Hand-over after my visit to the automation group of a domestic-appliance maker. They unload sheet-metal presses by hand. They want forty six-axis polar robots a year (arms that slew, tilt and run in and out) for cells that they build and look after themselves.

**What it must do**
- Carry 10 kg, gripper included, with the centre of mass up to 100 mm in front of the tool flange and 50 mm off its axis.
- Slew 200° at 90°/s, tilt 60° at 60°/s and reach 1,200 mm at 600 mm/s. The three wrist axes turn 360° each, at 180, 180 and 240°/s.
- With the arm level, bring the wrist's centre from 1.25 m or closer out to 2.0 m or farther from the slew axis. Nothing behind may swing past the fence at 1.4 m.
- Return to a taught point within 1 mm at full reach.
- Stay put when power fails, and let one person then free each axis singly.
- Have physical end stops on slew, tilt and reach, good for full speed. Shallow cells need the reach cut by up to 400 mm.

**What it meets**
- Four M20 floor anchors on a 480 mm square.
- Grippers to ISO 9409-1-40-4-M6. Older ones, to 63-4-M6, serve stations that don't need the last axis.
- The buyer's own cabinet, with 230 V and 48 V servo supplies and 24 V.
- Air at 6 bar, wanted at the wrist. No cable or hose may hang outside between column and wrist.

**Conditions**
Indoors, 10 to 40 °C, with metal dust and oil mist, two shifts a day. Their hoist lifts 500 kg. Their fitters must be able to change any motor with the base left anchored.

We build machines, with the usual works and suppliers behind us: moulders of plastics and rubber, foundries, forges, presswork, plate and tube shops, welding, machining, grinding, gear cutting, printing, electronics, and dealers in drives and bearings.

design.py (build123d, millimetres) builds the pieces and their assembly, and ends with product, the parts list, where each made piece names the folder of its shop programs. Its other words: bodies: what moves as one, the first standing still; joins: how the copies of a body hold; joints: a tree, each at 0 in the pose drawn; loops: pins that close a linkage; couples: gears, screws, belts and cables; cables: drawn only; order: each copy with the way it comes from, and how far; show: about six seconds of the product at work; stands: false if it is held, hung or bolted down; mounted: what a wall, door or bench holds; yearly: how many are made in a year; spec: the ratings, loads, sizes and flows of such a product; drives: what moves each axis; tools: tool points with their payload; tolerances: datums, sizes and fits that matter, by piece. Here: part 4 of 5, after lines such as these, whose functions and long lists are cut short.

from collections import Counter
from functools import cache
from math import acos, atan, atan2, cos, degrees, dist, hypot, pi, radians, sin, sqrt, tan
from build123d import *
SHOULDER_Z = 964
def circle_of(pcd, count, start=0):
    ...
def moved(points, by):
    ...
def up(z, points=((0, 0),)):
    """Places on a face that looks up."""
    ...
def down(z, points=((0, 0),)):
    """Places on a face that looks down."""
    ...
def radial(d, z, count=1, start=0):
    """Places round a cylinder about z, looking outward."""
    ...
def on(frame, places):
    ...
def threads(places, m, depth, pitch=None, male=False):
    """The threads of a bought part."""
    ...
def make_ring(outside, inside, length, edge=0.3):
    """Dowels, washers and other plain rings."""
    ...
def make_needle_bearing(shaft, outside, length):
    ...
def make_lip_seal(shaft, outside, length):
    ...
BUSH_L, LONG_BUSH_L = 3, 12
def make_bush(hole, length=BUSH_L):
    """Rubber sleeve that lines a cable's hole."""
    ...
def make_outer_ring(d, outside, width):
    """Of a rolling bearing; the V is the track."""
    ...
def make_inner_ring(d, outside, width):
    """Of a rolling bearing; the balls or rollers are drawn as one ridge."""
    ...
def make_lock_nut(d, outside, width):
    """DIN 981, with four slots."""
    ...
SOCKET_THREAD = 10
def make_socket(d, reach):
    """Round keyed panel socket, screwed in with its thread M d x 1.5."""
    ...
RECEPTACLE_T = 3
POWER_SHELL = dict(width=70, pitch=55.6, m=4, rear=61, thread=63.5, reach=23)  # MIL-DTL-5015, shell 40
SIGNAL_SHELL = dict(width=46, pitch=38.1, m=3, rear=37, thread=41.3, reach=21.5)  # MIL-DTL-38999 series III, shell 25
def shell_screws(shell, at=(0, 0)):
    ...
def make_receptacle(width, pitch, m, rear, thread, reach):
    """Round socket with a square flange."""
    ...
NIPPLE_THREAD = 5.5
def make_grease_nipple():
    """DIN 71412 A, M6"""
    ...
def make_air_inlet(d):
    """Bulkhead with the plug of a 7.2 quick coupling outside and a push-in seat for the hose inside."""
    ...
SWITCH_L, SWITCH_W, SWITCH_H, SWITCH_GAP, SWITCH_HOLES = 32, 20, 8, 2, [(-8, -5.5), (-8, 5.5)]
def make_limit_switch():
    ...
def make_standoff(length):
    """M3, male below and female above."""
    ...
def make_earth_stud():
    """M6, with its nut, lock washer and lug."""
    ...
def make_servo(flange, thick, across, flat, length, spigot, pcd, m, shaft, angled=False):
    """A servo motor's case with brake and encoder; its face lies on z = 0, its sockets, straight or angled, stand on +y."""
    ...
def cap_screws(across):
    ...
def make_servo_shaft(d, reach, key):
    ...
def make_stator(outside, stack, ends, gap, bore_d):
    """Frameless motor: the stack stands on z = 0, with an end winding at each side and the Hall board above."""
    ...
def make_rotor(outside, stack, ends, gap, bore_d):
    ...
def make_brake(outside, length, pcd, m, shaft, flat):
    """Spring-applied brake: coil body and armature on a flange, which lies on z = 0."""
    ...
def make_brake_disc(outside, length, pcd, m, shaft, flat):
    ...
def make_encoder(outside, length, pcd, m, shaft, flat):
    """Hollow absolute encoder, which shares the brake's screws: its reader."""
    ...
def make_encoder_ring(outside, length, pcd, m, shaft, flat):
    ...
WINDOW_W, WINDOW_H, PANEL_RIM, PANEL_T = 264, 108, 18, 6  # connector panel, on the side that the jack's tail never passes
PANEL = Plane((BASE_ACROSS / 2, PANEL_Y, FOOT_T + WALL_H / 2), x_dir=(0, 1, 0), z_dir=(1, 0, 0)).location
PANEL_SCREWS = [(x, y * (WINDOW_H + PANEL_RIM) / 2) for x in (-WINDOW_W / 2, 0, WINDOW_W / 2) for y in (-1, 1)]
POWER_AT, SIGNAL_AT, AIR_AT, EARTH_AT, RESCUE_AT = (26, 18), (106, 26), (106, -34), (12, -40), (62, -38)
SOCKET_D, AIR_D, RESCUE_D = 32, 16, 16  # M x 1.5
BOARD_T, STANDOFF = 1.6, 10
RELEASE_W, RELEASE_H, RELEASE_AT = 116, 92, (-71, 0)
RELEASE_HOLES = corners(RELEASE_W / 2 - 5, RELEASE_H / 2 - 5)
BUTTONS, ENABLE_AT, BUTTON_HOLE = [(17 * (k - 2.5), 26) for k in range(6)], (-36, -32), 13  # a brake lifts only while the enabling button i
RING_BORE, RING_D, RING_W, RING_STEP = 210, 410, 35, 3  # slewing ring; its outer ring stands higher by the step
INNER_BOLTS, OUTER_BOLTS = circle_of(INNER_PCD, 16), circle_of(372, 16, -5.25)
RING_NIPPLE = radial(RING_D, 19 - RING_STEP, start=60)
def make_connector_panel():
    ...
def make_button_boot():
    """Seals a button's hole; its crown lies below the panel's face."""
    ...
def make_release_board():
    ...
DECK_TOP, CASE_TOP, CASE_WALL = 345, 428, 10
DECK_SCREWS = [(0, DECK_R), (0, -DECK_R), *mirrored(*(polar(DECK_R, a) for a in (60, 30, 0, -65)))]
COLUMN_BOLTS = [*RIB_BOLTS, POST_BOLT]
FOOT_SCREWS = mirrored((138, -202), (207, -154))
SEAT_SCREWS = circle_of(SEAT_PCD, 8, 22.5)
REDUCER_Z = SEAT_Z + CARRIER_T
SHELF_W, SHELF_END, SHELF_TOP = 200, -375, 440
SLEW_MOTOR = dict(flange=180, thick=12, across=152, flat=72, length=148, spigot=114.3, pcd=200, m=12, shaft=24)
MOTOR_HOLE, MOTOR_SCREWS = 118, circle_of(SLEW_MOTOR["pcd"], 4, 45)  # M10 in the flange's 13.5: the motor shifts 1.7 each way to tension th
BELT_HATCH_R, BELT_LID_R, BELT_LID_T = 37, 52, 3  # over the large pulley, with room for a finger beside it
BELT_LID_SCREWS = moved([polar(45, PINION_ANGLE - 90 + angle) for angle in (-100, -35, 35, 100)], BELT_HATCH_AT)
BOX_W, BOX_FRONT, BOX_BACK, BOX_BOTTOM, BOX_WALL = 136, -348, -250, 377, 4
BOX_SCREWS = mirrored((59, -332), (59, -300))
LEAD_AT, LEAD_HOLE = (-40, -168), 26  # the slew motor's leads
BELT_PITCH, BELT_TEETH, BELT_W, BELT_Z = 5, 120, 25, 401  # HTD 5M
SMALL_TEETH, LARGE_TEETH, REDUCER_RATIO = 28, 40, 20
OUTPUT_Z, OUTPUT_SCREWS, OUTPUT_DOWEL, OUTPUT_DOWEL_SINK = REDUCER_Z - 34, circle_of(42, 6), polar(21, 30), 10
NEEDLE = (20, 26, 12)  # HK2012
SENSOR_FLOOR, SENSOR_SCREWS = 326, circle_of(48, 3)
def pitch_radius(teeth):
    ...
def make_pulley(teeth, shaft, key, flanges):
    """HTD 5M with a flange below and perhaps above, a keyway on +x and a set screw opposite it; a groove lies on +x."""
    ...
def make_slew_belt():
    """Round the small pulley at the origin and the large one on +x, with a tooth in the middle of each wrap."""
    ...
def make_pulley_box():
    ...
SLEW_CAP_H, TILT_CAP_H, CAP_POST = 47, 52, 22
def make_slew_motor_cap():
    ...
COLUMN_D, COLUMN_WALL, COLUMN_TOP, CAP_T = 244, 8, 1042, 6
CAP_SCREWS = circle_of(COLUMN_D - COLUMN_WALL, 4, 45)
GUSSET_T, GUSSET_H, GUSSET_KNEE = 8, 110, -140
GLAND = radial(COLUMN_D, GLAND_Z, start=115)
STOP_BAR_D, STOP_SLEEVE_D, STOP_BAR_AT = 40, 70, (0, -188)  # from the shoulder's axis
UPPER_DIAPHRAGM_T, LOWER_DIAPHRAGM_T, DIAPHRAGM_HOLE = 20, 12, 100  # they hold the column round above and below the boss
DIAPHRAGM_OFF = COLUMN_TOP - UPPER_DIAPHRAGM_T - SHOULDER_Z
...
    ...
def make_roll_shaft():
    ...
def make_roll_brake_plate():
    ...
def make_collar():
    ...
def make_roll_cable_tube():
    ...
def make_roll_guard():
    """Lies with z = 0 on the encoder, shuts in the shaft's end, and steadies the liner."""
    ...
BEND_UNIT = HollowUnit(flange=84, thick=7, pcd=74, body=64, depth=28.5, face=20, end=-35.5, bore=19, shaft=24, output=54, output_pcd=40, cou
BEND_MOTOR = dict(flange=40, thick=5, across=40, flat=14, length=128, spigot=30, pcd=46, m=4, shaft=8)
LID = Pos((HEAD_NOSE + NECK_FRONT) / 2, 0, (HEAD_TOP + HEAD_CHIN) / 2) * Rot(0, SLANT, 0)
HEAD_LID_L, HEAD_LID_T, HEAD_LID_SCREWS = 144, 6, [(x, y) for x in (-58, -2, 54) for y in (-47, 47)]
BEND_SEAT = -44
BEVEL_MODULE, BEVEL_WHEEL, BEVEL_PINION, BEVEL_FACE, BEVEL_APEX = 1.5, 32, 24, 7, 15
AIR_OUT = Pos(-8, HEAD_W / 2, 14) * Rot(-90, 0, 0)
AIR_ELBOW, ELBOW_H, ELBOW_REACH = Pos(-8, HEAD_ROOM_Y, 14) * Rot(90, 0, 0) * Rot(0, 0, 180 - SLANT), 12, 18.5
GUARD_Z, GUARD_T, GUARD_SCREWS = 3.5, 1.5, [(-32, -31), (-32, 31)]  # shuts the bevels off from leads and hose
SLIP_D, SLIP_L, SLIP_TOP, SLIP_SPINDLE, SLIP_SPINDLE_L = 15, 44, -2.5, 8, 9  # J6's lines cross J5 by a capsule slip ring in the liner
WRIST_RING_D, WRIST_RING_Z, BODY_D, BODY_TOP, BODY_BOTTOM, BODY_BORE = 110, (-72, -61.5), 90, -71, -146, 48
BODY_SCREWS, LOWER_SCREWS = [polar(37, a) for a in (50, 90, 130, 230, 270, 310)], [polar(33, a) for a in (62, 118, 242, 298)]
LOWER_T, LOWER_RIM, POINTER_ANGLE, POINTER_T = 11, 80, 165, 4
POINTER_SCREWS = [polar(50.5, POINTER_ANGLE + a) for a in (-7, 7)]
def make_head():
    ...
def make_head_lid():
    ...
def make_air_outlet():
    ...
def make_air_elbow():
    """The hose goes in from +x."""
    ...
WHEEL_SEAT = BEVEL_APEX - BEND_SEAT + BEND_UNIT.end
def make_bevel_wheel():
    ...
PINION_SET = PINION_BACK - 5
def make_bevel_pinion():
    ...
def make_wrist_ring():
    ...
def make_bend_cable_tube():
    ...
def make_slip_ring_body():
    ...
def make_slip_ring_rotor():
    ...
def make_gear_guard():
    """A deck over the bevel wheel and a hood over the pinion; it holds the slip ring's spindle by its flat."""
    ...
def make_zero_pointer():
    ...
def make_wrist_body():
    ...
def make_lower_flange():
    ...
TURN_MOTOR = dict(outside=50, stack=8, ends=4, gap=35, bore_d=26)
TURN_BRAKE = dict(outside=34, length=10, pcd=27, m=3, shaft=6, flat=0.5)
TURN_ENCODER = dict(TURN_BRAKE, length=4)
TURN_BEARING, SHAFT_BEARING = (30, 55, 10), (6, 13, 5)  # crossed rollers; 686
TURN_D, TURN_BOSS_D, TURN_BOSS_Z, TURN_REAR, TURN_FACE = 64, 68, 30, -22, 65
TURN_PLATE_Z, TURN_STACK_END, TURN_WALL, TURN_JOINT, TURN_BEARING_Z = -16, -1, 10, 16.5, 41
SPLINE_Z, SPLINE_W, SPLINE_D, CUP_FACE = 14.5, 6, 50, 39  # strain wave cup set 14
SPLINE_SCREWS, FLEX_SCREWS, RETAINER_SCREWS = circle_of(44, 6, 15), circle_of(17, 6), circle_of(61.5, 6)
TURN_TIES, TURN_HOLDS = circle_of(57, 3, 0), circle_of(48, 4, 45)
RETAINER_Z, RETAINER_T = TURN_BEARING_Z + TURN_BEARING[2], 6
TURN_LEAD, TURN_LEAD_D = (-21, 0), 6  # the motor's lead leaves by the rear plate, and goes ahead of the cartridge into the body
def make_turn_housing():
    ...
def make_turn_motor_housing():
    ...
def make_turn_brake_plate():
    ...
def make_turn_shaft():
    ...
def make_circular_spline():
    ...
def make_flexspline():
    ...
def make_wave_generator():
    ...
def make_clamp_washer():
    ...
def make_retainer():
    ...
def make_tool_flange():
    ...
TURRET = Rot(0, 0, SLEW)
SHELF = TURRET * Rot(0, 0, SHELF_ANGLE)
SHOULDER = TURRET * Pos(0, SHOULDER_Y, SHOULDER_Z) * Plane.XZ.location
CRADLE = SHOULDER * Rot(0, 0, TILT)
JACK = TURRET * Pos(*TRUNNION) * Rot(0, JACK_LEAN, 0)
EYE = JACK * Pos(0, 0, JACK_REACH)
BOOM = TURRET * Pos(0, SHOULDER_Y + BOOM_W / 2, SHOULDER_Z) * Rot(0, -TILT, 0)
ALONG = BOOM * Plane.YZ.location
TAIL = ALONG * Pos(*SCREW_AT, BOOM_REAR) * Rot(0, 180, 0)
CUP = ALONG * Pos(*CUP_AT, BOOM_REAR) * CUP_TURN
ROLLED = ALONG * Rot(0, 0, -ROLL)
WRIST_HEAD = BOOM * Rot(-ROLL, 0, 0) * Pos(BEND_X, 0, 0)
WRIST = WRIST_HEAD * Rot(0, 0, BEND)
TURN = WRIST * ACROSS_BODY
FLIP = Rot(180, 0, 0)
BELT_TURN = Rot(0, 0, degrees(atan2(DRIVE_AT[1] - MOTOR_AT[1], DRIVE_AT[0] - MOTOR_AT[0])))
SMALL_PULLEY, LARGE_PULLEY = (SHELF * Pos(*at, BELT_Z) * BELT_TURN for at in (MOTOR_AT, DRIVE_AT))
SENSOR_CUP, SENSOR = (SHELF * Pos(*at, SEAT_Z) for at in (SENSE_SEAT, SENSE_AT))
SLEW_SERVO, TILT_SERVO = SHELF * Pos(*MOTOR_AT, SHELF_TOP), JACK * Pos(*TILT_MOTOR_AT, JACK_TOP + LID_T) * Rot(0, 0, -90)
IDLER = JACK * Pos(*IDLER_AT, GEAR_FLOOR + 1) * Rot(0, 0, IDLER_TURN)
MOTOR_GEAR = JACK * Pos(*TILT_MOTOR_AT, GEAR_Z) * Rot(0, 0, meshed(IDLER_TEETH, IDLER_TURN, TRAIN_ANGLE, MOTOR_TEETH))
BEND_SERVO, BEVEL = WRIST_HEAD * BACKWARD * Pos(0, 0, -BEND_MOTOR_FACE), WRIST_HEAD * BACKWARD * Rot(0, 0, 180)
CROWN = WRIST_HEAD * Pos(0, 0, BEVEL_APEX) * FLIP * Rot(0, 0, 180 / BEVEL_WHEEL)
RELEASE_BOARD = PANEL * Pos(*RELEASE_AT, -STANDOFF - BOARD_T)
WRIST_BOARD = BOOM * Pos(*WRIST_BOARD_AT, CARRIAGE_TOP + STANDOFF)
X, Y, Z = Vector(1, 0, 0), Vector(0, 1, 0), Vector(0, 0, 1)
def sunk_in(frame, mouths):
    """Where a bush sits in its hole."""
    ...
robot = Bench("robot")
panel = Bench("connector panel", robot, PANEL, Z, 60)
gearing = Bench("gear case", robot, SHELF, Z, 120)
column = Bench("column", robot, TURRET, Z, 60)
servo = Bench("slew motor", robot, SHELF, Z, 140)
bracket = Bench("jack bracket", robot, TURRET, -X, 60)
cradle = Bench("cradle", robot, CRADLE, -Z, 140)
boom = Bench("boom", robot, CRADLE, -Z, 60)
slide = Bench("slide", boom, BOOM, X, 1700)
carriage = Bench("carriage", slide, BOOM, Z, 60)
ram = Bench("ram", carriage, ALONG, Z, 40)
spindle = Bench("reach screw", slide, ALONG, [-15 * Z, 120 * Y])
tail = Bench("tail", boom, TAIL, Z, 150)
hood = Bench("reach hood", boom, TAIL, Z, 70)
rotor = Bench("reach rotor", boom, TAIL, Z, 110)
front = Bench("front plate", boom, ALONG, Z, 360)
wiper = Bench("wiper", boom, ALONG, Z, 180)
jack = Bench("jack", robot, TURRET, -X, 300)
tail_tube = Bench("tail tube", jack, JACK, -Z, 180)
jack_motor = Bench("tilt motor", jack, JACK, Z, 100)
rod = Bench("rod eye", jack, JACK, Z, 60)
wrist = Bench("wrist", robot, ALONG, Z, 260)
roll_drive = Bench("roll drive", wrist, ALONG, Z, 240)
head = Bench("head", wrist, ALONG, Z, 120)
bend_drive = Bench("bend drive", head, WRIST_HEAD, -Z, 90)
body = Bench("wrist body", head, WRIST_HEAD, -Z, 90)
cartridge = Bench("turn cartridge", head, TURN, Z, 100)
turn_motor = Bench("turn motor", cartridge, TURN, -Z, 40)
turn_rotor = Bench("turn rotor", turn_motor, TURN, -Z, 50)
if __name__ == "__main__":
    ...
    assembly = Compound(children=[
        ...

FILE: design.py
        *gearing.screws(5, 20, "turret", SENSOR_CUP, up(8, SEAT_SCREWS[::2]), 100),  # Screw M5x20
        *robot.screws(8, 20, "turret", SHELF, up(DECK_TOP - 8, DECK_SCREWS), 115),  # Screw M8x20
        *column.put("Column foot", make_column_foot(), "turret", SHELF * Pos(0, 0, CASE_TOP), Z, 50),  # Column foot
        *column.put("Column tube", make_column_tube(), "turret", TURRET, Z, 50),  # Column tube
        *column.put("Column sleeve", make_column_sleeve(), "turret", TURRET * Pos(0, 0, SHELF_TOP), Z, 620),  # Column sleeve
        *column.put("Gusset", make_gusset(), "turret", [SHELF * Pos(x, 0, SHELF_TOP) * ACROSS_PAD for x in (-SHELF_W / 2, SHELF_W / 2 - GUSSET_T)], -X, 300),  # Gusset
        *column.put("Lower rib", make_lower_rib(), "turret", TURRET * Pos(0, 0, RIB_Z[0]), Y - X, 100),  # Lower rib
        *column.put("Upper rib", make_upper_rib(), "turret", TURRET * Pos(0, 0, RIB_Z[1]), Y - X, 100),  # Upper rib
        *column.put("Jack pad", make_jack_pad(), "turret", TURRET * Pos(PAD_X - PAD_T, 0, 0) * ACROSS_PAD, -Z, 100),  # Jack pad
        *column.put("Lower diaphragm", make_lower_diaphragm(), "turret", TURRET * Pos(0, 0, SHOULDER_Z - DIAPHRAGM_OFF - LOWER_DIAPHRAGM_T), Z, 160),  # Lower diaphragm
        *column.put("Shoulder boss", make_shoulder_boss(), "turret", SHOULDER, -Z, 150),  # Shoulder boss
        *column.put("Upper diaphragm", make_upper_diaphragm(), "turret", TURRET * Pos(0, 0, SHOULDER_Z + DIAPHRAGM_OFF), Z, 30),  # Upper diaphragm
        *column.put("Stop tie", make_stop_tie(), "turret", SHOULDER * Pos(0, 0, STOP_TIE_Z), -Z, 40),  # Stop tie
        *column.put("Stop bar", make_stop_bar(), "turret", SHOULDER * Pos(*STOP_BAR_AT, 2), -Z, 150),  # Stop bar
        *column.put("Stop sleeve", make_ring(STOP_SLEEVE_D, STOP_BAR_D - 0.6, STOP_SLEEVE_L, 1), "turret", SHOULDER * Pos(*STOP_BAR_AT, STOP_TIE_Z - STOP_SLEEVE_L - 2), -Z, 60),  # Stop sleeve
        *column.put("Bush 26", make_bush(LEAD_HOLE, LONG_BUSH_L), "turret", SHELF * Pos(*LEAD_AT, CASE_TOP), Z, 30),  # Bush 26
        *robot.screws(12, 30, "turret", SHELF, up(SHELF_TOP, COLUMN_BOLTS), 640),  # Screw M12x30
        *robot.sunk(8, 25, "turret", SHELF, up(SHELF_TOP, FOOT_SCREWS)),  # Countersunk screw M8x25
        *servo.put("Slew motor", make_servo(**SLEW_MOTOR), "turret", SLEW_SERVO, Z, 50),  # Slew motor
        *servo.put("Slew motor shaft", make_servo_shaft(SLEW_MOTOR["shaft"], 48, 8), "slew rotor", SLEW_SERVO * BELT_TURN, None),  # Slew motor shaft
        *servo.put("Small pulley", make_pulley(SMALL_TEETH, SLEW_MOTOR["shaft"], 8, 2), "slew rotor", SMALL_PULLEY, -Z, 40),  # Small pulley
        *servo.set_screws(5, 6, "slew rotor", SMALL_PULLEY, radial(SLEW_MOTOR["shaft"] + 12, BELT_W / 2, start=180), 20),  # Set screw M5x6
        # An endless belt: it goes in by the notch, and through the hatch a finger leads it over the large pulley, which has no upper flange, while the motor is loose
        *robot.put("Slew belt", make_slew_belt(), "turret", SMALL_PULLEY, in_place="wound"),  # Slew belt
        *robot.put("Washer M10", make_ring(20, 10.5, 2), "turret", on(SLEW_SERVO, up(SLEW_MOTOR["thick"], MOTOR_SCREWS)), Z, 170),  # Washer M10
        *robot.screws(10, 25, "turret", SLEW_SERVO, up(SLEW_MOTOR["thick"] + 2, MOTOR_SCREWS), 170),  # Screw M10x25
        *robot.put("Belt lid", make_belt_lid(), "turret", SHELF * Pos(0, 0, SHELF_TOP), Z, 20),  # Belt lid
        *robot.sunk(3, 12, "turret", SHELF, up(SHELF_TOP + BELT_LID_T, BELT_LID_SCREWS)),  # Countersunk screw M3x12
        *robot.put("Slew motor cap", make_slew_motor_cap(), "turret", SLEW_SERVO * Pos(0, 0, SLEW_MOTOR["length"]), Z, 50),  # Slew motor cap
        *robot.screws(4, 30, "turret", SLEW_SERVO, up(SLEW_MOTOR["length"] + CAP_POST, cap_screws(SLEW_MOTOR["across"])), 60),  # Screw M4x30
        *robot.put("Pulley box", make_pulley_box(), "turret", SHELF, -Y, 140),  # Pulley box
        *robot.screws(5, 50, "turret", SHELF, down(BOX_BOTTOM + 10, BOX_SCREWS), 70),  # Screw M5x50
        *robot.put("Motor socket", make_socket(SOCKET_D, 20), "turret", on(TURRET, GLAND), Z, 20),  # Motor socket
        *robot.put("Shoulder outer ring", make_shoulder_outer_ring(), "turret", SHOULDER * Pos(0, 0, HUB_Z), -Z, 50),  # Shoulder outer ring
        *robot.put("Shoulder inner ring", make_shoulder_inner_ring(), "boom", CRADLE * Pos(0, 0, HUB_Z), None),  # Shoulder inner ring
        *robot.screws(5, 25, "turret", SHOULDER, down(HUB_Z + 5.4, RIM_SCREWS), 40),  # Screw M5x25
        *cradle.put("Cradle", make_cradle(), "boom", CRADLE, Z, 50),  # Cradle
        *cradle.put("Bumper", make_bumper(), "boom", on(CRADLE, BUMPER_SEATS), Z, 20),  # Bumper
        *cradle.screws(5, 16, "boom", CRADLE, [p for seat in BUMPER_SEATS for p in on(seat, up(BUMPER_T - 7, BUMPER_SCREWS))], 30),  # Screw M5x16
        *cradle.dowels(10, 24, "boom", on(CRADLE, up(-10, BOOM_DOWELS)), -Z),  # Dowel 10x24
        *cradle.put("Lever plate", make_lever_plate(), "boom", CRADLE * Pos(0, 0, LEVER_Z), Z, 30),  # Lever plate
        *cradle.screws(10, 25, "boom", CRADLE, up(LEVER_Z + LEVER_T - 9, LEVER_SCREWS), 40),  # Screw M10x25
        *robot.screws(5, 35, "boom", CRADLE, down(6, HUB_SCREWS), 60),  # Screw M5x35
        *boom.put("Boom tube", make_boom_tube(), "boom", ALONG, Z, 50),  # Boom tube
        *boom.put("Bush 40", make_bush(HARNESS_HOLE, LONG_BUSH_L), "boom", CRADLE * Pos(0, 0, -LONG_BUSH_L), Z, 20),  # Bush 40
        *slide.put("Rail bed", make_rail_bed(), "boom", BOOM * Pos(0, 0, BED_TOP - BED_T), Z, 50),  # Rail bed
        *slide.dowels(6, 20, "boom", on(ALONG, down(BED_ENDS[0] + 13, BED_DOWELS) + up(BED_ENDS[1] - 13, BED_DOWELS))),  # Dowel 6x20
        *slide.put("Chain trough", make_chain_trough(), "boom", BOOM * Pos(0, 0, BED_TOP), Z, 30),  # Chain trough
        *slide.sunk(4, 12, "boom", BOOM, up(BED_TOP + TROUGH_T, TROUGH_SCREWS)),  # Countersunk screw M4x12
        *slide.put("Rail", make_rail(), "boom", on(BOOM, up(BED_TOP, [(RAIL_MID, -RAIL_Y), (RAIL_MID, RAIL_Y)])), Z, 30),  # Rail
        *slide.screws(5, 18, "boom", BOOM, up(BED_TOP + RAIL_H - 8.5, rail_screws()), 35),  # Screw M5x18
        *slide.put("Guide block", make_guide_block(), "ram", on(BOOM, up(BED_TOP, BLOCKS)), -X, 400),  # Guide block
        *slide.put("Overtravel switch", make_limit_switch(), "boom", on(BOOM * Pos(0, 0, BED_TOP - SWITCH_SINK), REACH_SWITCHES), Z, 40),  # Overtravel switch
        *slide.screws(3, 10, "boom", BOOM, up(BED_TOP - SWITCH_SINK + SWITCH_H - 3, SWITCH_SCREWS), 45),  # Screw M3x10
        *carriage.put("Carriage floor", make_carriage_floor(), "ram", BOOM * Pos(0, 0, CARRIAGE_Z), Z, 50),  # Carriage floor
        *carriage.put("Carriage side", make_carriage_side(), "ram", [BOOM * Pos(0, y, 0) * Plane.XZ.location for y in (CARRIAGE_SIDE - CARRIAGE_W / 2, CARRIAGE_W / 2)], Y, 50),  # Carriage side
        *carriage.put("Bulkhead", make_bulkhead(), "ram", ALONG * Pos(0, 0, BULKHEAD_BACK), Z, 30),  # Bulkhead
        *carriage.put("Chain post", make_chain_post(), "ram", ALONG * Pos(0, 0, POST_Z), -X, 30),  # Chain post
        *carriage.put("Buffer lug", make_buffer_lug(), "ram", ALONG * Pos(0, 0, STRIKER_X - LUG_T / 2), X, 30),  # Buffer lug
        *carriage.put("Reach buffer", make_reach_buffer(), "ram", on(ALONG * Pos(BUFFER_X, STOP_Y, STRIKER_X), up(LUG_T / 2) + down(-LUG_T / 2)), Z, 20),  # Reach buffer
        *carriage.dowels(6, 24, "ram", on(ALONG, down(BULKHEAD_BACK + 12, BRACKET_DOWELS))),  # Dowel 6x24
        *carriage.put("Reach dog", make_reach_dog(), "ram", on(BOOM, down(CARRIAGE_Z, [(STRIKER_X, 0)])), Z, 20),  # Reach dog
        *carriage.screws(10, 25, "ram", BOOM, down(CARRIAGE_Z - STRIKER_H + STRIKER_SINK, [(STRIKER_X, 0)]), 45),  # Screw M10x25
        *ram.put("Ram tube", make_ram_tube(), "ram", ALONG, Z, 50),  # Ram tube
        *ram.put("Ram plug", make_ram_plug(), "ram", ALONG * Pos(0, 0, RAM_REAR), -Z, 80),  # Ram plug
        *ram.sunk(5, 12, "ram", ALONG, PLUG_SCREWS),  # Countersunk screw M5x12
        *carriage.screws(8, 40, "ram", ALONG, down(BULKHEAD_BACK, RAM_SCREWS), 410),  # Screw M8x40
        *slide.screws(5, 20, "ram", BOOM, up(CARRIAGE_TOP, BLOCK_SCREWS), 140),  # Screw M5x20
        *spindle.put("Reach screw", make_reach_screw(), "reach screw", TAIL, Z, 50),  # Reach screw
        *spindle.put("Reach nut", make_reach_nut(), "ram", ALONG * Pos(*SCREW_AT, NUT_FACE), None),  # Reach nut
        *spindle.put("Nose bearing outer ring", make_outer_ring(*NOSE_BEARING), "boom", ALONG * Pos(*SCREW_AT, NOSE_BEARING_Z[0]), Z, 60),  # Nose bearing outer ring
        *spindle.put("Nose bearing inner ring", make_inner_ring(*NOSE_BEARING), "reach screw", ALONG * Pos(*SCREW_AT, NOSE_BEARING_Z[0]), None),  # Nose bearing inner ring
        *spindle.put("Nose inner spacer", make_nose_inner_spacer(), "reach screw", ALONG * Pos(*SCREW_AT, NOSE_BEARING_Z[1] - NOSE_SPACER_L), Z, 60),  # Nose inner spacer
        *spindle.put("Nose outer spacer", make_nose_outer_spacer(), "boom", ALONG * Pos(*SCREW_AT, NOSE_BEARING_Z[1] - NOSE_SPACER_L), Z, 60),  # Nose outer spacer
        *spindle.put("Nose bearing outer ring", make_outer_ring(*NOSE_BEARING), "boom", ALONG * Pos(*SCREW_AT, NOSE_BEARING_Z[1]), Z, 20),  # Nose bearing outer ring
        *spindle.put("Nose bearing inner ring", make_inner_ring(*NOSE_BEARING), "reach screw", ALONG * Pos(*SCREW_AT, NOSE_BEARING_Z[1]), None),  # Nose bearing inner ring
        *spindle.put("Lock nut KM1", make_lock_nut(*KM1), "reach screw", ALONG * Pos(*SCREW_AT, NOSE_NUT_Z), Z, 20),  # Lock nut KM1
        *spindle.put("Nut bracket", make_nut_bracket(), "ram", ALONG * Pos(0, 0, NUT_FACE), Z, 1450),  # Nut bracket
        *spindle.screws(6, 25, "ram", ALONG, down(NUT_FACE - NUT_FLANGE_T, moved(REACH_NUT_SCREWS, SCREW_AT)), 80),  # Screw M6x25
        *slide.screws(8, 55, "ram", ALONG, down(NUT_FACE, BRACKET_SCREWS), 410),  # Screw M8x55
        *slide.put("Standoff", make_standoff(STANDOFF), "ram", on(WRIST_BOARD, up(-STANDOFF, WRIST_BOARD_HOLES)), Z, 70),  # Standoff
        *slide.put("Wrist board", make_wrist_board(), "ram", WRIST_BOARD, Z, 70),  # Wrist board
        *slide.screws(3, 6, "ram", WRIST_BOARD, up(BOARD_T, WRIST_BOARD_HOLES), 70),  # Screw M3x6
        *slide.put("Energy chain", make_energy_chain(), "boom", BOOM, [20 * Z, -60 * Y]),  # Energy chain
        *slide.put("Chain end", make_chain_end(), "ram", BOOM * MOVING_END, None),  # Chain end
        *slide.sunk(4, 8, "boom", BOOM * FIXED_END, up(TONGUE_T, TONGUE_SCREWS), 30),  # Countersunk screw M4x8
        *slide.sunk(4, 12, "ram", BOOM * MOVING_END, up(TONGUE_T, TONGUE_SCREWS), 35),  # Countersunk screw M4x12
        *boom.sunk(6, 16, "boom", BOOM, down(-BOOM_H / 2, BED_SCREWS)),  # Countersunk screw M6x16
        *boom.screws(16, 50, "boom", ALONG, STOP_SEATS[:2]),  # Screw M16x50
        *boom.set_screws(16, 16, "boom", ALONG, STOP_SEATS[2:]),  # Set screw M16x16
        *tail.put("Tail plate", make_tail_plate(), "boom", ALONG * Pos(0, 0, BOOM_REAR), Z, 50),  # Tail plate
        *tail.put("Thrust bearing outer ring", make_outer_ring(*THRUST), "boom", TAIL * Pos(0, 0, THRUST_Z), Z, 30),  # Thrust bearing outer ring
        *tail.put("Thrust bearing inner ring", make_inner_ring(*THRUST), "reach screw", TAIL * Pos(0, 0, THRUST_Z), None),  # Thrust bearing inner ring
        *tail.put("Thrust bearing outer ring", make_outer_ring(*THRUST), "boom", TAIL * Pos(0, 0, THRUST_Z + THRUST[2]), Z, 30),  # Thrust bearing outer ring
        *tail.put("Thrust bearing inner ring", make_inner_ring(*THRUST), "reach screw", TAIL * Pos(0, 0, THRUST_Z + THRUST[2]), None),  # Thrust bearing inner ring
        *tail.put("Reach motor housing", make_reach_motor_housing(), "boom", TAIL, Z, 40),  # Reach motor housing
        *tail.sunk(6, 25, "boom", TAIL, down(0, REACH_HOUSING_SCREWS)),  # Countersunk screw M6x25
        *tail.put("Reach stator", make_stator(**REACH_MOTOR), "boom", TAIL * Pos(0, 0, REACH_STACK_Z), Z, 50),  # Reach stator
        *tail.put("Bush 9", make_bush(LEAD_D), "boom", sunk_in(TAIL, MOTOR_LEAD), Z, 20),  # Bush 9
        *tail.put("Motor socket", make_socket(SOCKET_D, 20), "boom", CUP * Pos(0, 0, TAIL_T), Z, 80),  # Motor socket
        *boom.screws(6, 25, "boom", ALONG, down(BOOM_REAR - TAIL_T, PORTS), 160),  # Screw M6x25
        *boom.put("Lock nut KM4", make_lock_nut(*KM4), "reach screw", TAIL * Pos(0, 0, THRUST_Z + 2 * THRUST[2]), Z, 110),  # Lock nut KM4
        *rotor.put("Rotor hub", make_rotor_hub(), "reach screw", TAIL, Z, 50),  # Rotor hub
        *rotor.put("Reach rotor", make_rotor(**REACH_MOTOR), "reach screw", TAIL * Pos(0, 0, REACH_STACK_Z), Z, 40),  # Reach rotor
        *boom.put("Reach brake plate", make_reach_brake_plate(), "boom", TAIL, Z, 70),  # Reach brake plate
        *boom.screws(3, 16, "boom", TAIL, up(REACH_BRAKE_Z, BRAKE_PLATE_SCREWS), 80),  # Screw M3x16
        *boom.put("Reach brake", make_brake(**REACH_BRAKE), "boom", TAIL * Pos(0, 0, REACH_BRAKE_Z), Z, 60),  # Reach brake
        *boom.put("Reach brake disc", make_brake_disc(**REACH_BRAKE), "reach screw", TAIL * Pos(0, 0, REACH_BRAKE_Z), None),  # Reach brake disc
        *boom.put("Reach encoder", make_encoder(**REACH_ENCODER), "boom", TAIL * Pos(0, 0, REACH_BRAKE_Z + REACH_BRAKE["length"]), Z, 30),  # Reach encoder
        *boom.put("Reach encoder ring", make_encoder_ring(**REACH_ENCODER), "reach screw", TAIL * Pos(0, 0, REACH_BRAKE_Z + REACH_BRAKE["length"]), None),  # Reach encoder ring
        *boom.sunk(4, 50, "boom", TAIL, up(REACH_BRAKE_Z + REACH_BRAKE["length"] + REACH_ENCODER["length"], circle_of(REACH_BRAKE["pcd"], 3)), 65),  # Countersunk screw M4x50
        *hood.put("Reach hood", make_reach_hood(), "boom", TAIL, Z, 50),  # Reach hood
        *hood.put("Bush 9", make_bush(LEAD_D), "boom", sunk_in(TAIL, HOOD_LEAD), Z, 20),  # Bush 9
        *boom.screws(3, 8, "boom", TAIL, HOOD_SCREWS),  # Screw M3x8
        *boom.put("Plug cup", make_plug_cup(), "boom", CUP, Z, 140),  # Plug cup
        *boom.screws(4, 12, "boom", CUP, up(TAIL_T + CUP_FLANGE_T, CUP_SCREWS), 145),  # Screw M4x12
        *front.put("Front plate", make_front_plate(), "boom", ALONG * Pos(0, 0, BOOM_FRONT), Z, 50),  # Front plate
        *front.put("Nose bearing housing", make_nose_bearing_housing(), "boom", ALONG * Pos(0, 0, BOOM_FRONT) * NOSE_HOUSING, -Z, 20),  # Nose bearing housing
        *front.screws(5, 12, "boom", ALONG * NOSE_HOUSING, up(BOOM_FRONT + FRONT_T - NOSE_HOUSING_SINK, NOSE_HOUSING_SCREWS), 25),  # Screw M5x12
        *boom.screws(6, 16, "boom", ALONG, up(BOOM_FRONT + FRONT_T - PORT_SINK, PORTS), 30),  # Screw M6x16
        *boom.put("Nose", make_nose(), "boom", ALONG * Pos(0, 0, BOOM_FRONT + FRONT_T), Z, 300),  # Nose
        *boom.screws(6, 16, "boom", ALONG, up(BOOM_FRONT + FRONT_T + 8, NOSE_SCREWS), 300),  # Screw M6x16
        *wiper.put("Wiper ring", make_wiper_ring(), "boom", ALONG * Pos(0, 0, NOSE_END - WIPER_T), Z, 50),  # Wiper ring
        *wiper.put("Felt wiper", make_ring(FELT_D, FELT_BORE, 8), "boom", ALONG * Pos(0, 0, NOSE_END - WIPER_T - 3), -Z, 20),  # Felt wiper
        *boom.sunk(3, 16, "boom", ALONG, up(NOSE_END, WIPER_SCREWS)),  # Countersunk screw M3x16
        *boom.put("Hatch lid", make_hatch_lid(), "boom", BOOM * Pos(*HATCH_AT, BOOM_H / 2), Z, 20),  # Hatch lid
        *boom.sunk(4, 8, "boom", BOOM, up(BOOM_H / 2 + HATCH_T, moved(HATCH_SCREWS, HATCH_AT))),  # Countersunk screw M4x8
        *robot.screws(10, 25, "boom", CRADLE, up(CRADLE_T - 11, BOOM_SCREWS), 50),  # Screw M10x25
        *bracket.put("Bracket back", make_bracket_back(), "turret", TURRET * Pos(PAD_X - PAD_T - BRACKET_T, 0, 0) * ACROSS_PAD, Z, 50),  # Bracket back
        *bracket.put("Bracket cheek", make_bracket_cheek(), "turret", [TURRET * Pos(0, y, 0) * Plane.XZ.location for y in (BRACKET_Y[0], BRACKET_Y[1] + CHEEK_T)], -X, 50),  # Bracket cheek
        *robot.screws(10, 25, "turret", TURRET * Pos(PAD_X - PAD_T - BRACKET_T, 0, 0) * ACROSS_PAD, down(0, PAD_SCREWS), 180),  # Screw M10x25
        *jack.put("Jack case", make_jack_case(), "jack", JACK, Z, 50),  # Jack case
        *jack.put("Trunnion needle bearing", make_needle_bearing(*NEEDLE), "jack", [JACK * seat * Pos(0, 0, -NEEDLE[2]) for seat in TRUNNION_SEATS], Z, 20),  # Trunnion needle bearing
        *jack.put("Taper bearing cup", make_outer_ring(*TAPER), "jack", JACK * Pos(0, 0, TAPER_Z[0]), Z, 80),  # Taper bearing cup
        *jack.put("Taper bearing cone", make_inner_ring(*TAPER), "jack nut", JACK * Pos(0, 0, TAPER_Z[0]), None),  # Taper bearing cone
        *jack.put("Taper bearing cup", make_outer_ring(*TAPER), "jack", JACK * Pos(0, 0, TAPER_Z[1]), -Z, 60),  # Taper bearing cup
        *jack.put("Taper bearing cone", make_inner_ring(*TAPER), "jack nut", JACK * Pos(0, 0, TAPER_Z[1]), None),  # Taper bearing cone
        *jack.put("Nut gear", make_nut_gear(), "jack nut", JACK, Z, 130),  # Nut gear
        *jack.put("Lock nut KM8", make_lock_nut(*KM8), "jack nut", JACK * Pos(0, 0, TAPER_Z[1]) * FLIP, Z, 40),  # Lock nut KM8
        *jack.put("Idler pin", make_ring(12, 0, IDLER_PIN_L, 0.6), "jack", JACK * Pos(*IDLER_AT, GEAR_FLOOR - IDLER_PIN_SINK + 0.2), Z, 75),  # Idler pin
        *jack.put("Thrust washer", make_ring(26, 12.2, 1, 0.1), "jack", IDLER * Pos(0, 0, -1), Z, 70),  # Thrust washer
        *jack.put("Idler gear", make_idler_gear(), "jack idler", IDLER, Z, 70),  # Idler gear
        *jack.put("Idler needle bearing", make_needle_bearing(12, 18, 12), "jack idler", IDLER * Pos(0, 0, 1), Z, 70),  # Idler needle bearing
        *jack.put("Idler needle bearing", make_needle_bearing(12, 18, 12), "jack idler", IDLER * Pos(0, 0, IDLER_L - 13), Z, 40),  # Idler needle bearing
        *jack.put("Thrust washer", make_ring(26, 12.2, 1, 0.1), "jack", IDLER * Pos(0, 0, IDLER_L + 0.1), Z, 20),  # Thrust washer
        *jack.put("Jack screw", make_jack_screw(), "jack screw", EYE, Z, 300),  # Jack screw
        *jack.put("Jack nut", make_jack_nut(), "jack nut", JACK * Pos(0, 0, GEAR_Z + GEAR_W), None),  # Jack nut
        *jack.screws(8, 25, "jack nut", JACK, up(GEAR_Z + GEAR_W + NUT_FLANGE_T, JACK_NUT_SCREWS), 110),  # Screw M8x25
        *jack.put("Jack lid", make_jack_lid(), "jack", JACK * Pos(0, 0, JACK_TOP), Z, 260),  # Jack lid
        *jack.sunk(5, 20, "jack", JACK, up(JACK_TOP + LID_T, LID_SCREWS)),  # Countersunk screw M5x20
        *jack.put("Nut cap", make_nut_cap(), "jack", JACK, Z, 260),  # Nut cap
        *jack.screws(4, 12, "jack", JACK, up(JACK_TOP + LID_T + 5, NUT_CAP_SCREWS), 80),  # Screw M4x12
        *jack.put("Screw wiper", make_lip_seal(JACK_SCREW_D, 42, 5), "jack", JACK * Pos(0, 0, NUT_CAP_TOP - 5), Z, 200),  # Screw wiper
        *jack.put("Grease nipple", make_grease_nipple(), "jack", on(JACK, CAP_NIPPLE + CASE_NIPPLE), Z, 15),  # Grease nipple
        *tail_tube.put("Tail flange", make_tail_flange(), "jack", JACK * Pos(0, 0, JACK_BOTTOM), Z, 50),  # Tail flange

        *tail_tube.put("Tail tube", make_tail_tube(), "jack", JACK * Pos(0, 0, TAIL_END), -Z, 20),  # Tail tube
        *tail_tube.put("Tube plug", make_tube_plug(), "jack", JACK * Pos(0, 0, TAIL_END), -Z, 20),  # Tube plug
        *tail_tube.set_screws(12, 12, "jack", JACK, down(TAIL_END - PLUG_T)),  # Set screw M12x12
        *jack.sunk(6, 16, "jack", JACK, down(JACK_BOTTOM - 7, TAIL_SCREWS)),  # Countersunk screw M6x16
        *jack_motor.put("Tilt motor", make_servo(**TILT_MOTOR), "jack", TILT_SERVO, Z, 50),  # Tilt motor
        *jack_motor.put("Tilt motor shaft", make_servo_shaft(TILT_MOTOR["shaft"], 55, 6), "tilt rotor", MOTOR_GEAR * Pos(0, 0, JACK_TOP + LID_T - GEAR_Z), None),  # Tilt motor shaft
        *jack_motor.put("Motor gear", make_motor_gear(), "tilt rotor", MOTOR_GEAR, -Z, 50),  # Motor gear
        *jack_motor.set_screws(5, 6, "tilt rotor", MOTOR_GEAR, radial(TILT_MOTOR["shaft"] + 12, MOTOR_SET, start=180), 20),  # Set screw M5x6
        *jack.screws(8, 20, "jack", TILT_SERVO, up(TILT_MOTOR["thick"], circle_of(TILT_MOTOR["pcd"], 4, 45)), 170),  # Screw M8x20
        *jack.put("Tilt motor cap", make_tilt_motor_cap(), "jack", TILT_SERVO * Pos(0, 0, TILT_MOTOR["length"]), Z, 50),  # Tilt motor cap
        *jack.screws(4, 30, "jack", TILT_SERVO, up(TILT_MOTOR["length"] + CAP_POST, cap_screws(TILT_MOTOR["across"])), 65),  # Screw M4x30
        *rod.put("Rod eye", make_rod_eye(), "jack screw", EYE, Z, 50),  # Rod eye
        *rod.put("Eye needle bearing", make_needle_bearing(PIN_D, 26, EYE_W), "jack screw", EYE * Pos(0, EYE_W / 2, 0) * Rot(90, 0, 0), Z, 40),  # Eye needle bearing
        *jack.dowels(8, 40, "jack screw", EYE * Pos(-20, 0, CROSS_PIN_Z) * Rot(0, 90, 0), -Z, 50),  # Dowel 8x40
        *robot.put("Trunnion pin", make_trunnion_pin(), "turret", [TURRET * Pos(*TRUNNION) * seat * Pos(0, 0, CHEEK_PLAY - NEEDLE[2]) for seat in TRUNNION_SEATS], Z, 30),  # Trunnion pin
        *robot.sunk(5, 25, "turret", TURRET, [Pos(CHEEK_END, y, TRUNNION[2]) * Rot(0, -90, 0) for y in (BRACKET_Y[0] - CHEEK_T / 2, BRACKET_Y[1] + CHEEK_T / 2)]),  # Countersunk screw M5x25
        *robot.put("Pin spacer", make_pin_spacer(), "boom", [CRADLE * Pos(*LEVER_PIN, z) for z in (PIN_BOSS_Z + EYE_PLAY, LEVER_Z - EYE_PLAY - SPACER_L)], -X, 120),  # Pin spacer
        *robot.put("Lever pin", make_lever_pin(), "boom", CRADLE * Pos(*LEVER_PIN, LEVER_PIN_Z), Z, LEVER_PIN_L + 5),  # Lever pin
        *robot.put("Pin cover", make_pin_cover(), "boom", CRADLE * Pos(0, 0, LEVER_Z + LEVER_T), Y, 120),  # Pin cover
        *robot.sunk(5, 12, "boom", CRADLE, up(LEVER_Z + LEVER_T + DISC_T, DISC_SCREWS)),  # Countersunk screw M5x12
        *wrist.put("Roll housing", make_roll_housing(), "ram", ALONG, Z, 50),  # Roll housing
        *wrist.put("Roll stator", make_stator(**ROLL_MOTOR), "ram", ALONG * Pos(0, 0, ROLL_STACK_END) * FLIP, Z, 50),  # Roll stator
        *wrist.put("Bush 11", make_bush(ROLL_LEAD_D), "ram", sunk_in(ALONG, ROLL_LEAD), Z, 25),  # Bush 11
        *roll_drive.put("Roll unit housing", ROLL_UNIT.housing(), "ram", ALONG * Pos(0, 0, ROLL_SEAT), Z, 50),  # Roll unit housing
        *roll_drive.put("Roll unit output", ROLL_UNIT.output_flange(), "head", ROLLED * Pos(0, 0, ROLL_SEAT), None),  # Roll unit output
        *roll_drive.put("Roll unit input", ROLL_UNIT.input_shaft(), "roll rotor", ALONG * Pos(0, 0, ROLL_SEAT), None),  # Roll unit input
        *roll_drive.put("Roll shaft", make_roll_shaft(), "roll rotor", ALONG, -Z, 20),  # Roll shaft
        *roll_drive.screws(3, 8, "roll rotor", ALONG, down(ROLL_SEAT + ROLL_UNIT.end - 4, ROLL_UNIT.input_screws), 90),  # Screw M3x8
        *roll_drive.put("Roll rotor", make_rotor(**ROLL_MOTOR), "roll rotor", ALONG * Pos(0, 0, ROLL_STACK_END) * FLIP, Z, 80),  # Roll rotor
        *wrist.screws(3, 16, "ram", ALONG, up(ROLL_SEAT + ROLL_UNIT.thick, ROLL_UNIT.flange_screws), 130),  # Screw M3x16
        *wrist.put("Roll bearing outer ring", make_outer_ring(*ROLL_BEARING), "ram", ALONG * Pos(0, 0, ROLL_REAR - 5), -Z, 60),  # Roll bearing outer ring
        *wrist.put("Roll bearing inner ring", make_inner_ring(*ROLL_BEARING), "roll rotor", ALONG * Pos(0, 0, ROLL_REAR - 5), None),  # Roll bearing inner ring
        *wrist.put("Roll brake plate", make_roll_brake_plate(), "ram", ALONG, -Z, 60),  # Roll brake plate
        *wrist.screws(5, 12, "ram", ALONG, down(ROLL_BRAKE_Z + 5.5, ROLL_PLATE_SCREWS), 60),  # Screw M5x12
        *wrist.put("Roll brake", make_brake(**ROLL_BRAKE), "ram", ALONG * Pos(0, 0, ROLL_BRAKE_Z) * FLIP, Z, 50),  # Roll brake
        *wrist.put("Roll brake disc", make_brake_disc(**ROLL_BRAKE), "roll rotor", ALONG * Pos(0, 0, ROLL_BRAKE_Z) * FLIP, None),  # Roll brake disc
        *wrist.put("Roll encoder", make_encoder(**ROLL_ENCODER), "ram", ALONG * Pos(0, 0, ROLL_BRAKE_Z - ROLL_BRAKE["length"]) * FLIP, Z, 30),  # Roll encoder
        *wrist.put("Roll encoder ring", make_encoder_ring(**ROLL_ENCODER), "roll rotor", ALONG * Pos(0, 0, ROLL_BRAKE_Z - ROLL_BRAKE["length"]) * FLIP, None),  # Roll encoder ring
        *wrist.put("Roll guard", make_roll_guard(), "ram", ALONG * Pos(0, 0, ROLL_SHAFT_END) * FLIP, Z, 20),  # Roll guard
        *wrist.sunk(4, 45, "ram", ALONG, down(ROLL_SHAFT_END - ROLL_GUARD_T, circle_of(ROLL_BRAKE["pcd"], 3))),  # Countersunk screw M4x45
        *wrist.put("Collar seal", make_lip_seal(COLLAR_SLEEVE, 120, 12), "ram", ALONG * Pos(0, 0, COLLAR_REAR - 13), Z, 30),  # Collar seal
        *wrist.put("Collar", make_collar(), "head", ROLLED, Z, 110),  # Collar
        *wrist.screws(4, 14, "head", ROLLED, up(COLLAR_FLOOR, ROLL_UNIT.output_screws), 145),  # Screw M4x14
        *wrist.put("Roll cable tube", make_roll_cable_tube(), "head", ROLLED * Pos(0, 0, COLLAR_FLOOR), -Z, 160),  # Roll cable tube
        *wrist.put("Bush 17", make_bush(ROLL_TUBE_D - 2 * TUBE_WALL), "head", ROLLED * Pos(0, 0, ROLL_TUBE_END), -Z, 10),  # Bush 17
        *head.put("Head", make_head(), "head", WRIST_HEAD, Z, 50),  # Head
        *head.put("Bend motor", make_servo(**BEND_MOTOR), "head", BEND_SERVO, Z, 90),  # Bend motor
        *head.put("Bend motor shaft", make_servo_shaft(BEND_MOTOR["shaft"], 25, 3), "bend rotor", BEND_SERVO * Rot(0, 0, 180), None),  # Bend motor shaft
        *head.screws(4, 10, "head", BEND_SERVO, up(BEND_MOTOR["thick"], circle_of(BEND_MOTOR["pcd"], 4, 45)), 150),  # Screw M4x10
        *head.put("Air elbow", make_air_elbow(), "head", WRIST_HEAD * AIR_ELBOW, [8 * Z, -70 * Y]),  # Air elbow
        *head.put("Bevel pinion", make_bevel_pinion(), "bend rotor", BEVEL, [-20 * Z, -90 * X]),  # Bevel pinion
        *head.set_screws(4, 6, "bend rotor", BEVEL, radial(BEND_MOTOR["shaft"] + 12, PINION_SET, start=180), 60),  # Set screw M4x6
        *bend_drive.put("Bend unit housing", BEND_UNIT.housing(), "head", WRIST_HEAD * Pos(0, 0, BEND_SEAT) * FLIP, Z, 50),  # Bend unit housing
        *bend_drive.put("Bend unit output", BEND_UNIT.output_flange(), "wrist", WRIST * Pos(0, 0, BEND_SEAT) * FLIP, None),  # Bend unit output
        *bend_drive.put("Bend unit input", BEND_UNIT.input_shaft(), "bend input", CROWN * Pos(0, 0, BEVEL_APEX - BEND_SEAT), None),  # Bend unit input
        *bend_drive.put("Bevel wheel", make_bevel_wheel(), "bend input", CROWN, -Z, 20),  # Bevel wheel
        *bend_drive.screws(3, 8, "bend input", CROWN, down(WHEEL_SEAT - 3.5, BEND_UNIT.input_screws), 25),  # Screw M3x8
        *head.screws(3, 12, "head", WRIST_HEAD, down(BEND_SEAT - BEND_UNIT.thick, BEND_UNIT.flange_screws), 30),  # Screw M3x12
        *body.put("Wrist body", make_wrist_body(), "wrist", WRIST, Z, 50),  # Wrist body
        *body.put("Wrist ring", make_wrist_ring(), "wrist", WRIST, Z, 20),  # Wrist ring
        *body.sunk(4, 16, "wrist", WRIST, up(WRIST_RING_Z[1], BODY_SCREWS)),  # Countersunk screw M4x16
        *body.put("Zero pointer", make_zero_pointer(), "wrist", WRIST * Pos(0, 0, WRIST_RING_Z[0] - POINTER_T), -Z, 90),  # Zero pointer
        *body.screws(3, 8, "wrist", WRIST, down(WRIST_RING_Z[0] - POINTER_T, POINTER_SCREWS), 90),  # Screw M3x8
        *head.screws(3, 8, "wrist", WRIST, down(BODY_TOP + 3.2, BEND_UNIT.output_screws), 100),  # Screw M3x8
        *head.put("Bend cable tube", make_bend_cable_tube(), "wrist", WRIST * Pos(0, 0, BODY_TOP) * FLIP, Z, 160),  # Bend cable tube
        *head.put("Slip ring body", make_slip_ring_body(), "wrist", WRIST * Pos(0, 0, SLIP_TOP), Z, 120),  # Slip ring body
        *head.put("Slip ring rotor", make_slip_ring_rotor(), "head", WRIST_HEAD * Pos(0, 0, SLIP_TOP), None),  # Slip ring rotor
        *head.put("Gear guard", make_gear_guard(), "head", WRIST_HEAD, Z, 90),  # Gear guard
        *head.screws(4, 25, "head", WRIST_HEAD, up(GUARD_Z + GUARD_T, GUARD_SCREWS), 90),  # Screw M4x25
        *cartridge.put("Turn housing", make_turn_housing(), "wrist", TURN, Z, 50),  # Turn housing
        *cartridge.put("Turn bearing outer ring", make_outer_ring(*TURN_BEARING), "wrist", TURN * Pos(0, 0, TURN_BEARING_Z), Z, 20),  # Turn bearing outer ring
        *cartridge.put("Turn bearing inner ring", make_inner_ring(*TURN_BEARING), "flange", TURN * Pos(0, 0, TURN_BEARING_Z), None),  # Turn bearing inner ring
        *cartridge.put("Retainer", make_retainer(), "wrist", TURN, Z, 20),  # Retainer
        *cartridge.screws(3, 10, "wrist", TURN, up(RETAINER_Z + RETAINER_T - 3, RETAINER_SCREWS), 20),  # Screw M3x10
        *cartridge.put("Tool flange", make_tool_flange(), "flange", TURN, Z, 30),  # Tool flange
        *cartridge.put("Clamp washer", make_clamp_washer(), "flange", TURN, -Z, 40),  # Clamp washer
        *cartridge.put("Flexspline", make_flexspline(), "flange", TURN * Pos(0, 0, SPLINE_Z), -Z, 40),  # Flexspline
        *cartridge.screws(4, 12, "flange", TURN, down(CUP_FACE - 3, FLEX_SCREWS), 40),  # Screw M4x12
        *cartridge.put("Circular spline", make_circular_spline(), "wrist", TURN * Pos(0, 0, SPLINE_Z), -Z, 20),  # Circular spline
        *cartridge.screws(3, 12, "wrist", TURN, down(SPLINE_Z, SPLINE_SCREWS)),  # Screw M3x12
        *turn_motor.put("Turn motor housing", make_turn_motor_housing(), "wrist", TURN, Z, 50),  # Turn motor housing
        *turn_motor.put("Shaft bearing outer ring", make_outer_ring(*SHAFT_BEARING), "wrist", TURN * Pos(0, 0, TURN_WALL - 1 - SHAFT_BEARING[2]), -Z, 40),  # Shaft bearing outer ring
        *turn_motor.put("Shaft bearing inner ring", make_inner_ring(*SHAFT_BEARING), "turn rotor", TURN * Pos(0, 0, TURN_WALL - 1 - SHAFT_BEARING[2]), None),  # Shaft bearing inner ring
        *turn_motor.put("Turn stator", make_stator(**TURN_MOTOR), "wrist", TURN * Pos(0, 0, TURN_STACK_END) * FLIP, Z, 30),  # Turn stator
        *turn_rotor.put("Turn shaft", make_turn_shaft(), "turn rotor", TURN, Z, 50),  # Turn shaft
        *turn_rotor.put("Turn rotor", make_rotor(**TURN_MOTOR), "turn rotor", TURN * Pos(0, 0, TURN_STACK_END) * FLIP, Z, 50),  # Turn rotor
        *turn_motor.put("Shaft bearing outer ring", make_outer_ring(*SHAFT_BEARING), "wrist", TURN * Pos(0, 0, TURN_REAR + 2), -Z, 30),  # Shaft bearing outer ring
        *turn_motor.put("Shaft bearing inner ring", make_inner_ring(*SHAFT_BEARING), "turn rotor", TURN * Pos(0, 0, TURN_REAR + 2), None),  # Shaft bearing inner ring
        *turn_motor.put("Turn brake plate", make_turn_brake_plate(), "wrist", TURN, -Z, 30),  # Turn brake plate
        *turn_motor.put("Bush 6", make_bush(TURN_LEAD_D, 2 * BUSH_L), "wrist", TURN * Pos(*TURN_LEAD, TURN_REAR + 0.5), -Z, 15),  # Bush 6
        *turn_motor.put("Wave generator", make_wave_generator(), "turn rotor", TURN * Pos(0, 0, SPLINE_Z), Z, 20),  # Wave generator
        *turn_motor.set_screws(3, 4, "turn rotor", TURN, radial(6 + 8, SPLINE_Z - 2, start=45), 35),  # Set screw M3x4
        *cartridge.screws(3, 45, "wrist", TURN, down(TURN_REAR + 3, TURN_TIES), 65),  # Screw M3x45
        *cartridge.put("Turn brake", make_brake(**TURN_BRAKE), "wrist", TURN * Pos(0, 0, TURN_REAR) * FLIP, Z, 25),  # Turn brake
        *cartridge.put("Turn brake disc", make_brake_disc(**TURN_BRAKE), "turn rotor", TURN * Pos(0, 0, TURN_REAR) * FLIP, None),  # Turn brake disc
        *cartridge.put("Turn encoder", make_encoder(**TURN_ENCODER), "wrist", TURN * Pos(0, 0, TURN_REAR - TURN_BRAKE["length"]) * FLIP, Z, 15),  # Turn encoder
        *cartridge.put("Turn encoder ring", make_encoder_ring(**TURN_ENCODER), "turn rotor", TURN * Pos(0, 0, TURN_REAR - TURN_BRAKE["length"]) * FLIP, None),  # Turn encoder ring
        *cartridge.sunk(3, 20, "wrist", TURN, down(TURN_REAR - TURN_BRAKE["length"] - TURN_ENCODER["length"], circle_of(TURN_BRAKE["pcd"], 3))),  # Countersunk screw M3x20
        *head.screws(4, 20, "wrist", TURN, down(8.5 - BODY_D / 2, TURN_HOLDS), 40),  # Screw M4x20
        *head.put("Lower flange", make_lower_flange(), "wrist", WRIST * Pos(0, 0, BODY_BOTTOM), -Z, 20),  # Lower flange
        *head.screws(4, 12, "wrist", WRIST, down(BODY_BOTTOM - LOWER_T + 5.5, LOWER_SCREWS), 25),  # Screw M4x12
        *head.put("Air outlet", make_air_outlet(), "head", WRIST_HEAD * AIR_OUT, Z, 20),  # Air outlet
        *head.put("Head lid", make_head_lid(), "head", WRIST_HEAD * LID, Z, 40),  # Head lid
        *head.sunk(4, 12, "head", WRIST_HEAD * LID, up(HEAD_LID_T, HEAD_LID_SCREWS)),  # Countersunk screw M4x12
        *wrist.sunk(5, 20, "head", ROLLED, HEAD_SCREWS),  # Countersunk screw M5x20
        *robot.sunk(5, 12, "ram", ALONG, CARTRIDGE_SCREWS),  # Countersunk screw M5x12
        *panel.put("Connector panel", make_connector_panel(), "base", PANEL, Z, 50),  # Connector panel
        *panel.put("Power socket", make_receptacle(**POWER_SHELL), "base", PANEL * Pos(*POWER_AT, PANEL_T), Z, 30),  # Power socket
        *panel.put("Signal socket", make_receptacle(**SIGNAL_SHELL), "base", PANEL * Pos(*SIGNAL_AT, PANEL_T), Z, 35),  # Signal socket
        *panel.screws(4, 8, "base", PANEL, up(PANEL_T + RECEPTACLE_T, shell_screws(POWER_SHELL, POWER_AT)), 35),  # Screw M4x8
        *panel.screws(3, 8, "base", PANEL, up(PANEL_T + RECEPTACLE_T, shell_screws(SIGNAL_SHELL, SIGNAL_AT)), 35),  # Screw M3x8
        *panel.put("Rescue socket", make_socket(RESCUE_D, 16), "base", PANEL * Pos(*RESCUE_AT, PANEL_T), Z, 35),  # Rescue socket
        *panel.put("Button boot", make_button_boot(), "base", on(PANEL, up(0, moved([*BUTTONS, ENABLE_AT], RELEASE_AT))), Z, 15),  # Button boot
        *panel.put("Air inlet", make_air_inlet(AIR_D), "base", PANEL * Pos(*AIR_AT, PANEL_T), Z, 35),  # Air inlet
        *panel.put("Earth stud", make_earth_stud(), "base", PANEL * Pos(*EARTH_AT) * FLIP, Z, 20),  # Earth stud
        *panel.put("Standoff", make_standoff(STANDOFF), "base", on(RELEASE_BOARD, down(BOARD_T + STANDOFF, RELEASE_HOLES)), Z, 20),  # Standoff
        *panel.put("Release board", make_release_board(), "base", RELEASE_BOARD, -Z, 20),  # Release board
        *panel.screws(3, 6, "base", RELEASE_BOARD, down(0, RELEASE_HOLES)),  # Screw M3x6
        *robot.screws(5, 12, "base", PANEL, up(PANEL_T, PANEL_SCREWS), 40),  # Screw M5x12
        *robot.put("Column cap", make_column_cap(), "turret", TURRET * Pos(0, 0, COLUMN_TOP), Z, 50),  # Column cap
        *robot.sunk(3, 12, "turret", TURRET, up(COLUMN_TOP + CAP_T, CAP_SCREWS)),  # Countersunk screw M3x12
    ])

# ---------------------------------------------------------------- pieces
ORANGE, GREY, RED = "#ff8000 paint", "#b8b8b8 paint", "#e01010 plastic"
STEEL, SHAFT_STEEL, ALLOY, CASE_STEEL, IRON = "mild steel S235", "steel C45", "alloy steel 42CrMo4", "case-hardening steel 16MnCr5", "ductile iron"
ALUMINIUM, EXTRUDED = "aluminium 6061-T6", "aluminium 6063-T6"
MADE = [
    (STEEL, ORANGE, ["Foot plate", "Front wall", "Rear wall", "Top plate", "Column foot", "Column tube", "Column sleeve", "Gusset", "Lower rib", "Upper rib", "Jack pad", "Shoulder boss",
                     "Stop tie", "Belt lid", "Lever plate", "Tail flange", "Tail tube", "Tube plug", "Ram tube", "Ram plug", "Upper diaphragm", "Lower diaphragm"]),
    ("structural steel S355", ORANGE, ["Stop bar"]),
    ("structural steel S355", GREY, ["Bracket cheek"]),
    (STEEL, GREY, ["Bracket back", "Carriage floor", "Carriage side", "Bulkhead", "Chain post", "Buffer lug"]),
    (IRON, ORANGE, ["Drum", "Gear case", "Cradle"]),
    (ALUMINIUM, ORANGE, ["Jack case", "Jack lid", "Nut cap", "Tail plate", "Reach motor housing", "Reach hood", "Plug cup", "Front plate", "Nose", "Wiper ring", "Roll housing", "Head",
                         "Wrist body", "Turn housing"]),
    (ALUMINIUM, GREY, ["Connector panel", "Pulley box", "Column cap", "Pin cover", "Hatch lid", "Collar", "Head lid", "Wrist ring", "Zero pointer", "Lower flange", "Retainer"]),
    (EXTRUDED, GREY, ["Boom tube"]),
    (EXTRUDED, "aluminium", ["Chain trough"]),
    (ALUMINIUM, "aluminium", ["Sensor cup", "Rail bed", "Nut bracket", "Reach brake plate", "Roll brake plate", "Turn motor housing", "Turn brake plate", "Roll guard"]),
    (SHAFT_STEEL, "blackened steel", ["Slew dog", "Reach dog", "Rod eye", "Pin spacer", "Rotor hub", "Roll shaft", "Turn shaft", "Buffer block", "Pinion carrier", "Nose bearing housing"]),
    ("stainless steel 303", "stainless steel", ["Tool flange"]),
    (ALLOY, "steel", ["Slew wheel", "Nut gear"]),
    (CASE_STEEL, "steel", ["Slew pinion", "Idler gear", "Motor gear", "Trunnion pin"]),
    (SHAFT_STEEL, "steel", ["Encoder pinion", "Nose inner spacer", "Nose outer spacer"]),
    ("stainless steel 304", "stainless steel", ["Roll cable tube", "Bend cable tube"]),
    (STEEL, "blackened steel", ["Clamp washer", "Grease tube"]),
    ("PA12", RED, ["Slew motor cap", "Tilt motor cap"]),
    ("PA12", "white plastic", ["Gear guard"]),
    ("FR4", "green plastic", ["Release board", "Wrist board"]),
]


def bought(name, parts, material="steel", finish="steel"):
    """The parts of one unit, each with its grams and perhaps its threads."""
    return {part: {"bought": name, "material": material, "finish": finish, "grams": grams, **({"threads": sum(tapped, [])} if tapped else {})} for part, (grams, *tapped) in parts.items()}


def servo_threads(motor):
    return threads(up(motor["length"], cap_screws(motor["across"])), 4, 10)


def hollow_unit(name, size, unit, grams):
    return bought(f"hollow strain wave reducer unit {size}-100, sealed, with crossed roller output bearing", {
        f"{name} unit housing": [grams[0]], f"{name} unit output": [grams[1], threads(up(unit.face, unit.output_screws), unit.m, 1.75 * unit.m)],
        f"{name} unit input": [grams[2], threads(down(unit.end, unit.input_screws), 3, 5)]})


def bearing(name, kind, grams):
    return bought(kind, {f"{name} outer ring": [grams[0]], f"{name} inner ring": [grams[1]]})


def socket(name, kind, d, grams):
    return bought(kind, {name: [grams, threads(up(0), d, SOCKET_THREAD, 1.5, male=True)]}, "brass", "nickel")


BOUGHT = {
    **bought("crossed roller slewing ring 210x410x38, sealed", {"Slewing inner ring": [10200], "Slewing outer ring": [14800, threads(up(RING_W, OUTER_BOLTS), 10, 25), threads(RING_NIPPLE, 6, NIPPLE_THREAD + 2)]}, finish=GREY),
    **bought("planetary reducer size 90, 20:1, flange output, 260 N m, backlash 2 arcmin", {
        "Slew reducer housing": [2700], "Slew reducer output": [800, threads(down(OUTPUT_Z - REDUCER_Z, OUTPUT_SCREWS), 6, 13)], "Slew reducer input": [200]}),
    **bought("AC servo motor 230 V 1.5 kW 2000 rpm 7.2 N m, with 24 V brake, batteryless absolute multiturn encoder and thermal protector", {"Slew motor": [12750, servo_threads(SLEW_MOTOR)], "Slew motor shaft": [250]}, finish=GREY),
    **bought("timing pulley HTD 5M, 28 teeth, 25 wide", {"Small pulley": [250, threads(radial(2 * pitch_radius(SMALL_TEETH) - 5, BELT_W / 2, start=180), 5, 8)]}),
    **bought("timing pulley HTD 5M, 40 teeth, 25 wide, one flange", {"Large pulley": [210, threads(radial(2 * pitch_radius(LARGE_TEETH) - 5, BELT_W / 2, start=180), 5, 20)]}, "aluminium", "aluminium"),
    **bought("timing belt HTD 600-5M-25", {"Slew belt": [51]}, "rubber", "black rubber"),
    **bought("absolute multiturn encoder 58, 24 V, SSI", {"Slew encoder": [260, threads(down(0, SENSOR_SCREWS), 4, 7)], "Slew encoder shaft": [30]}, "aluminium", "black paint"),
    **bought("cellular polyurethane buffer 56x44x60 on a steel back, 260 J in 42 mm, 18 kN", {"Slew buffer": [150]}, "TPU", "black plastic"),
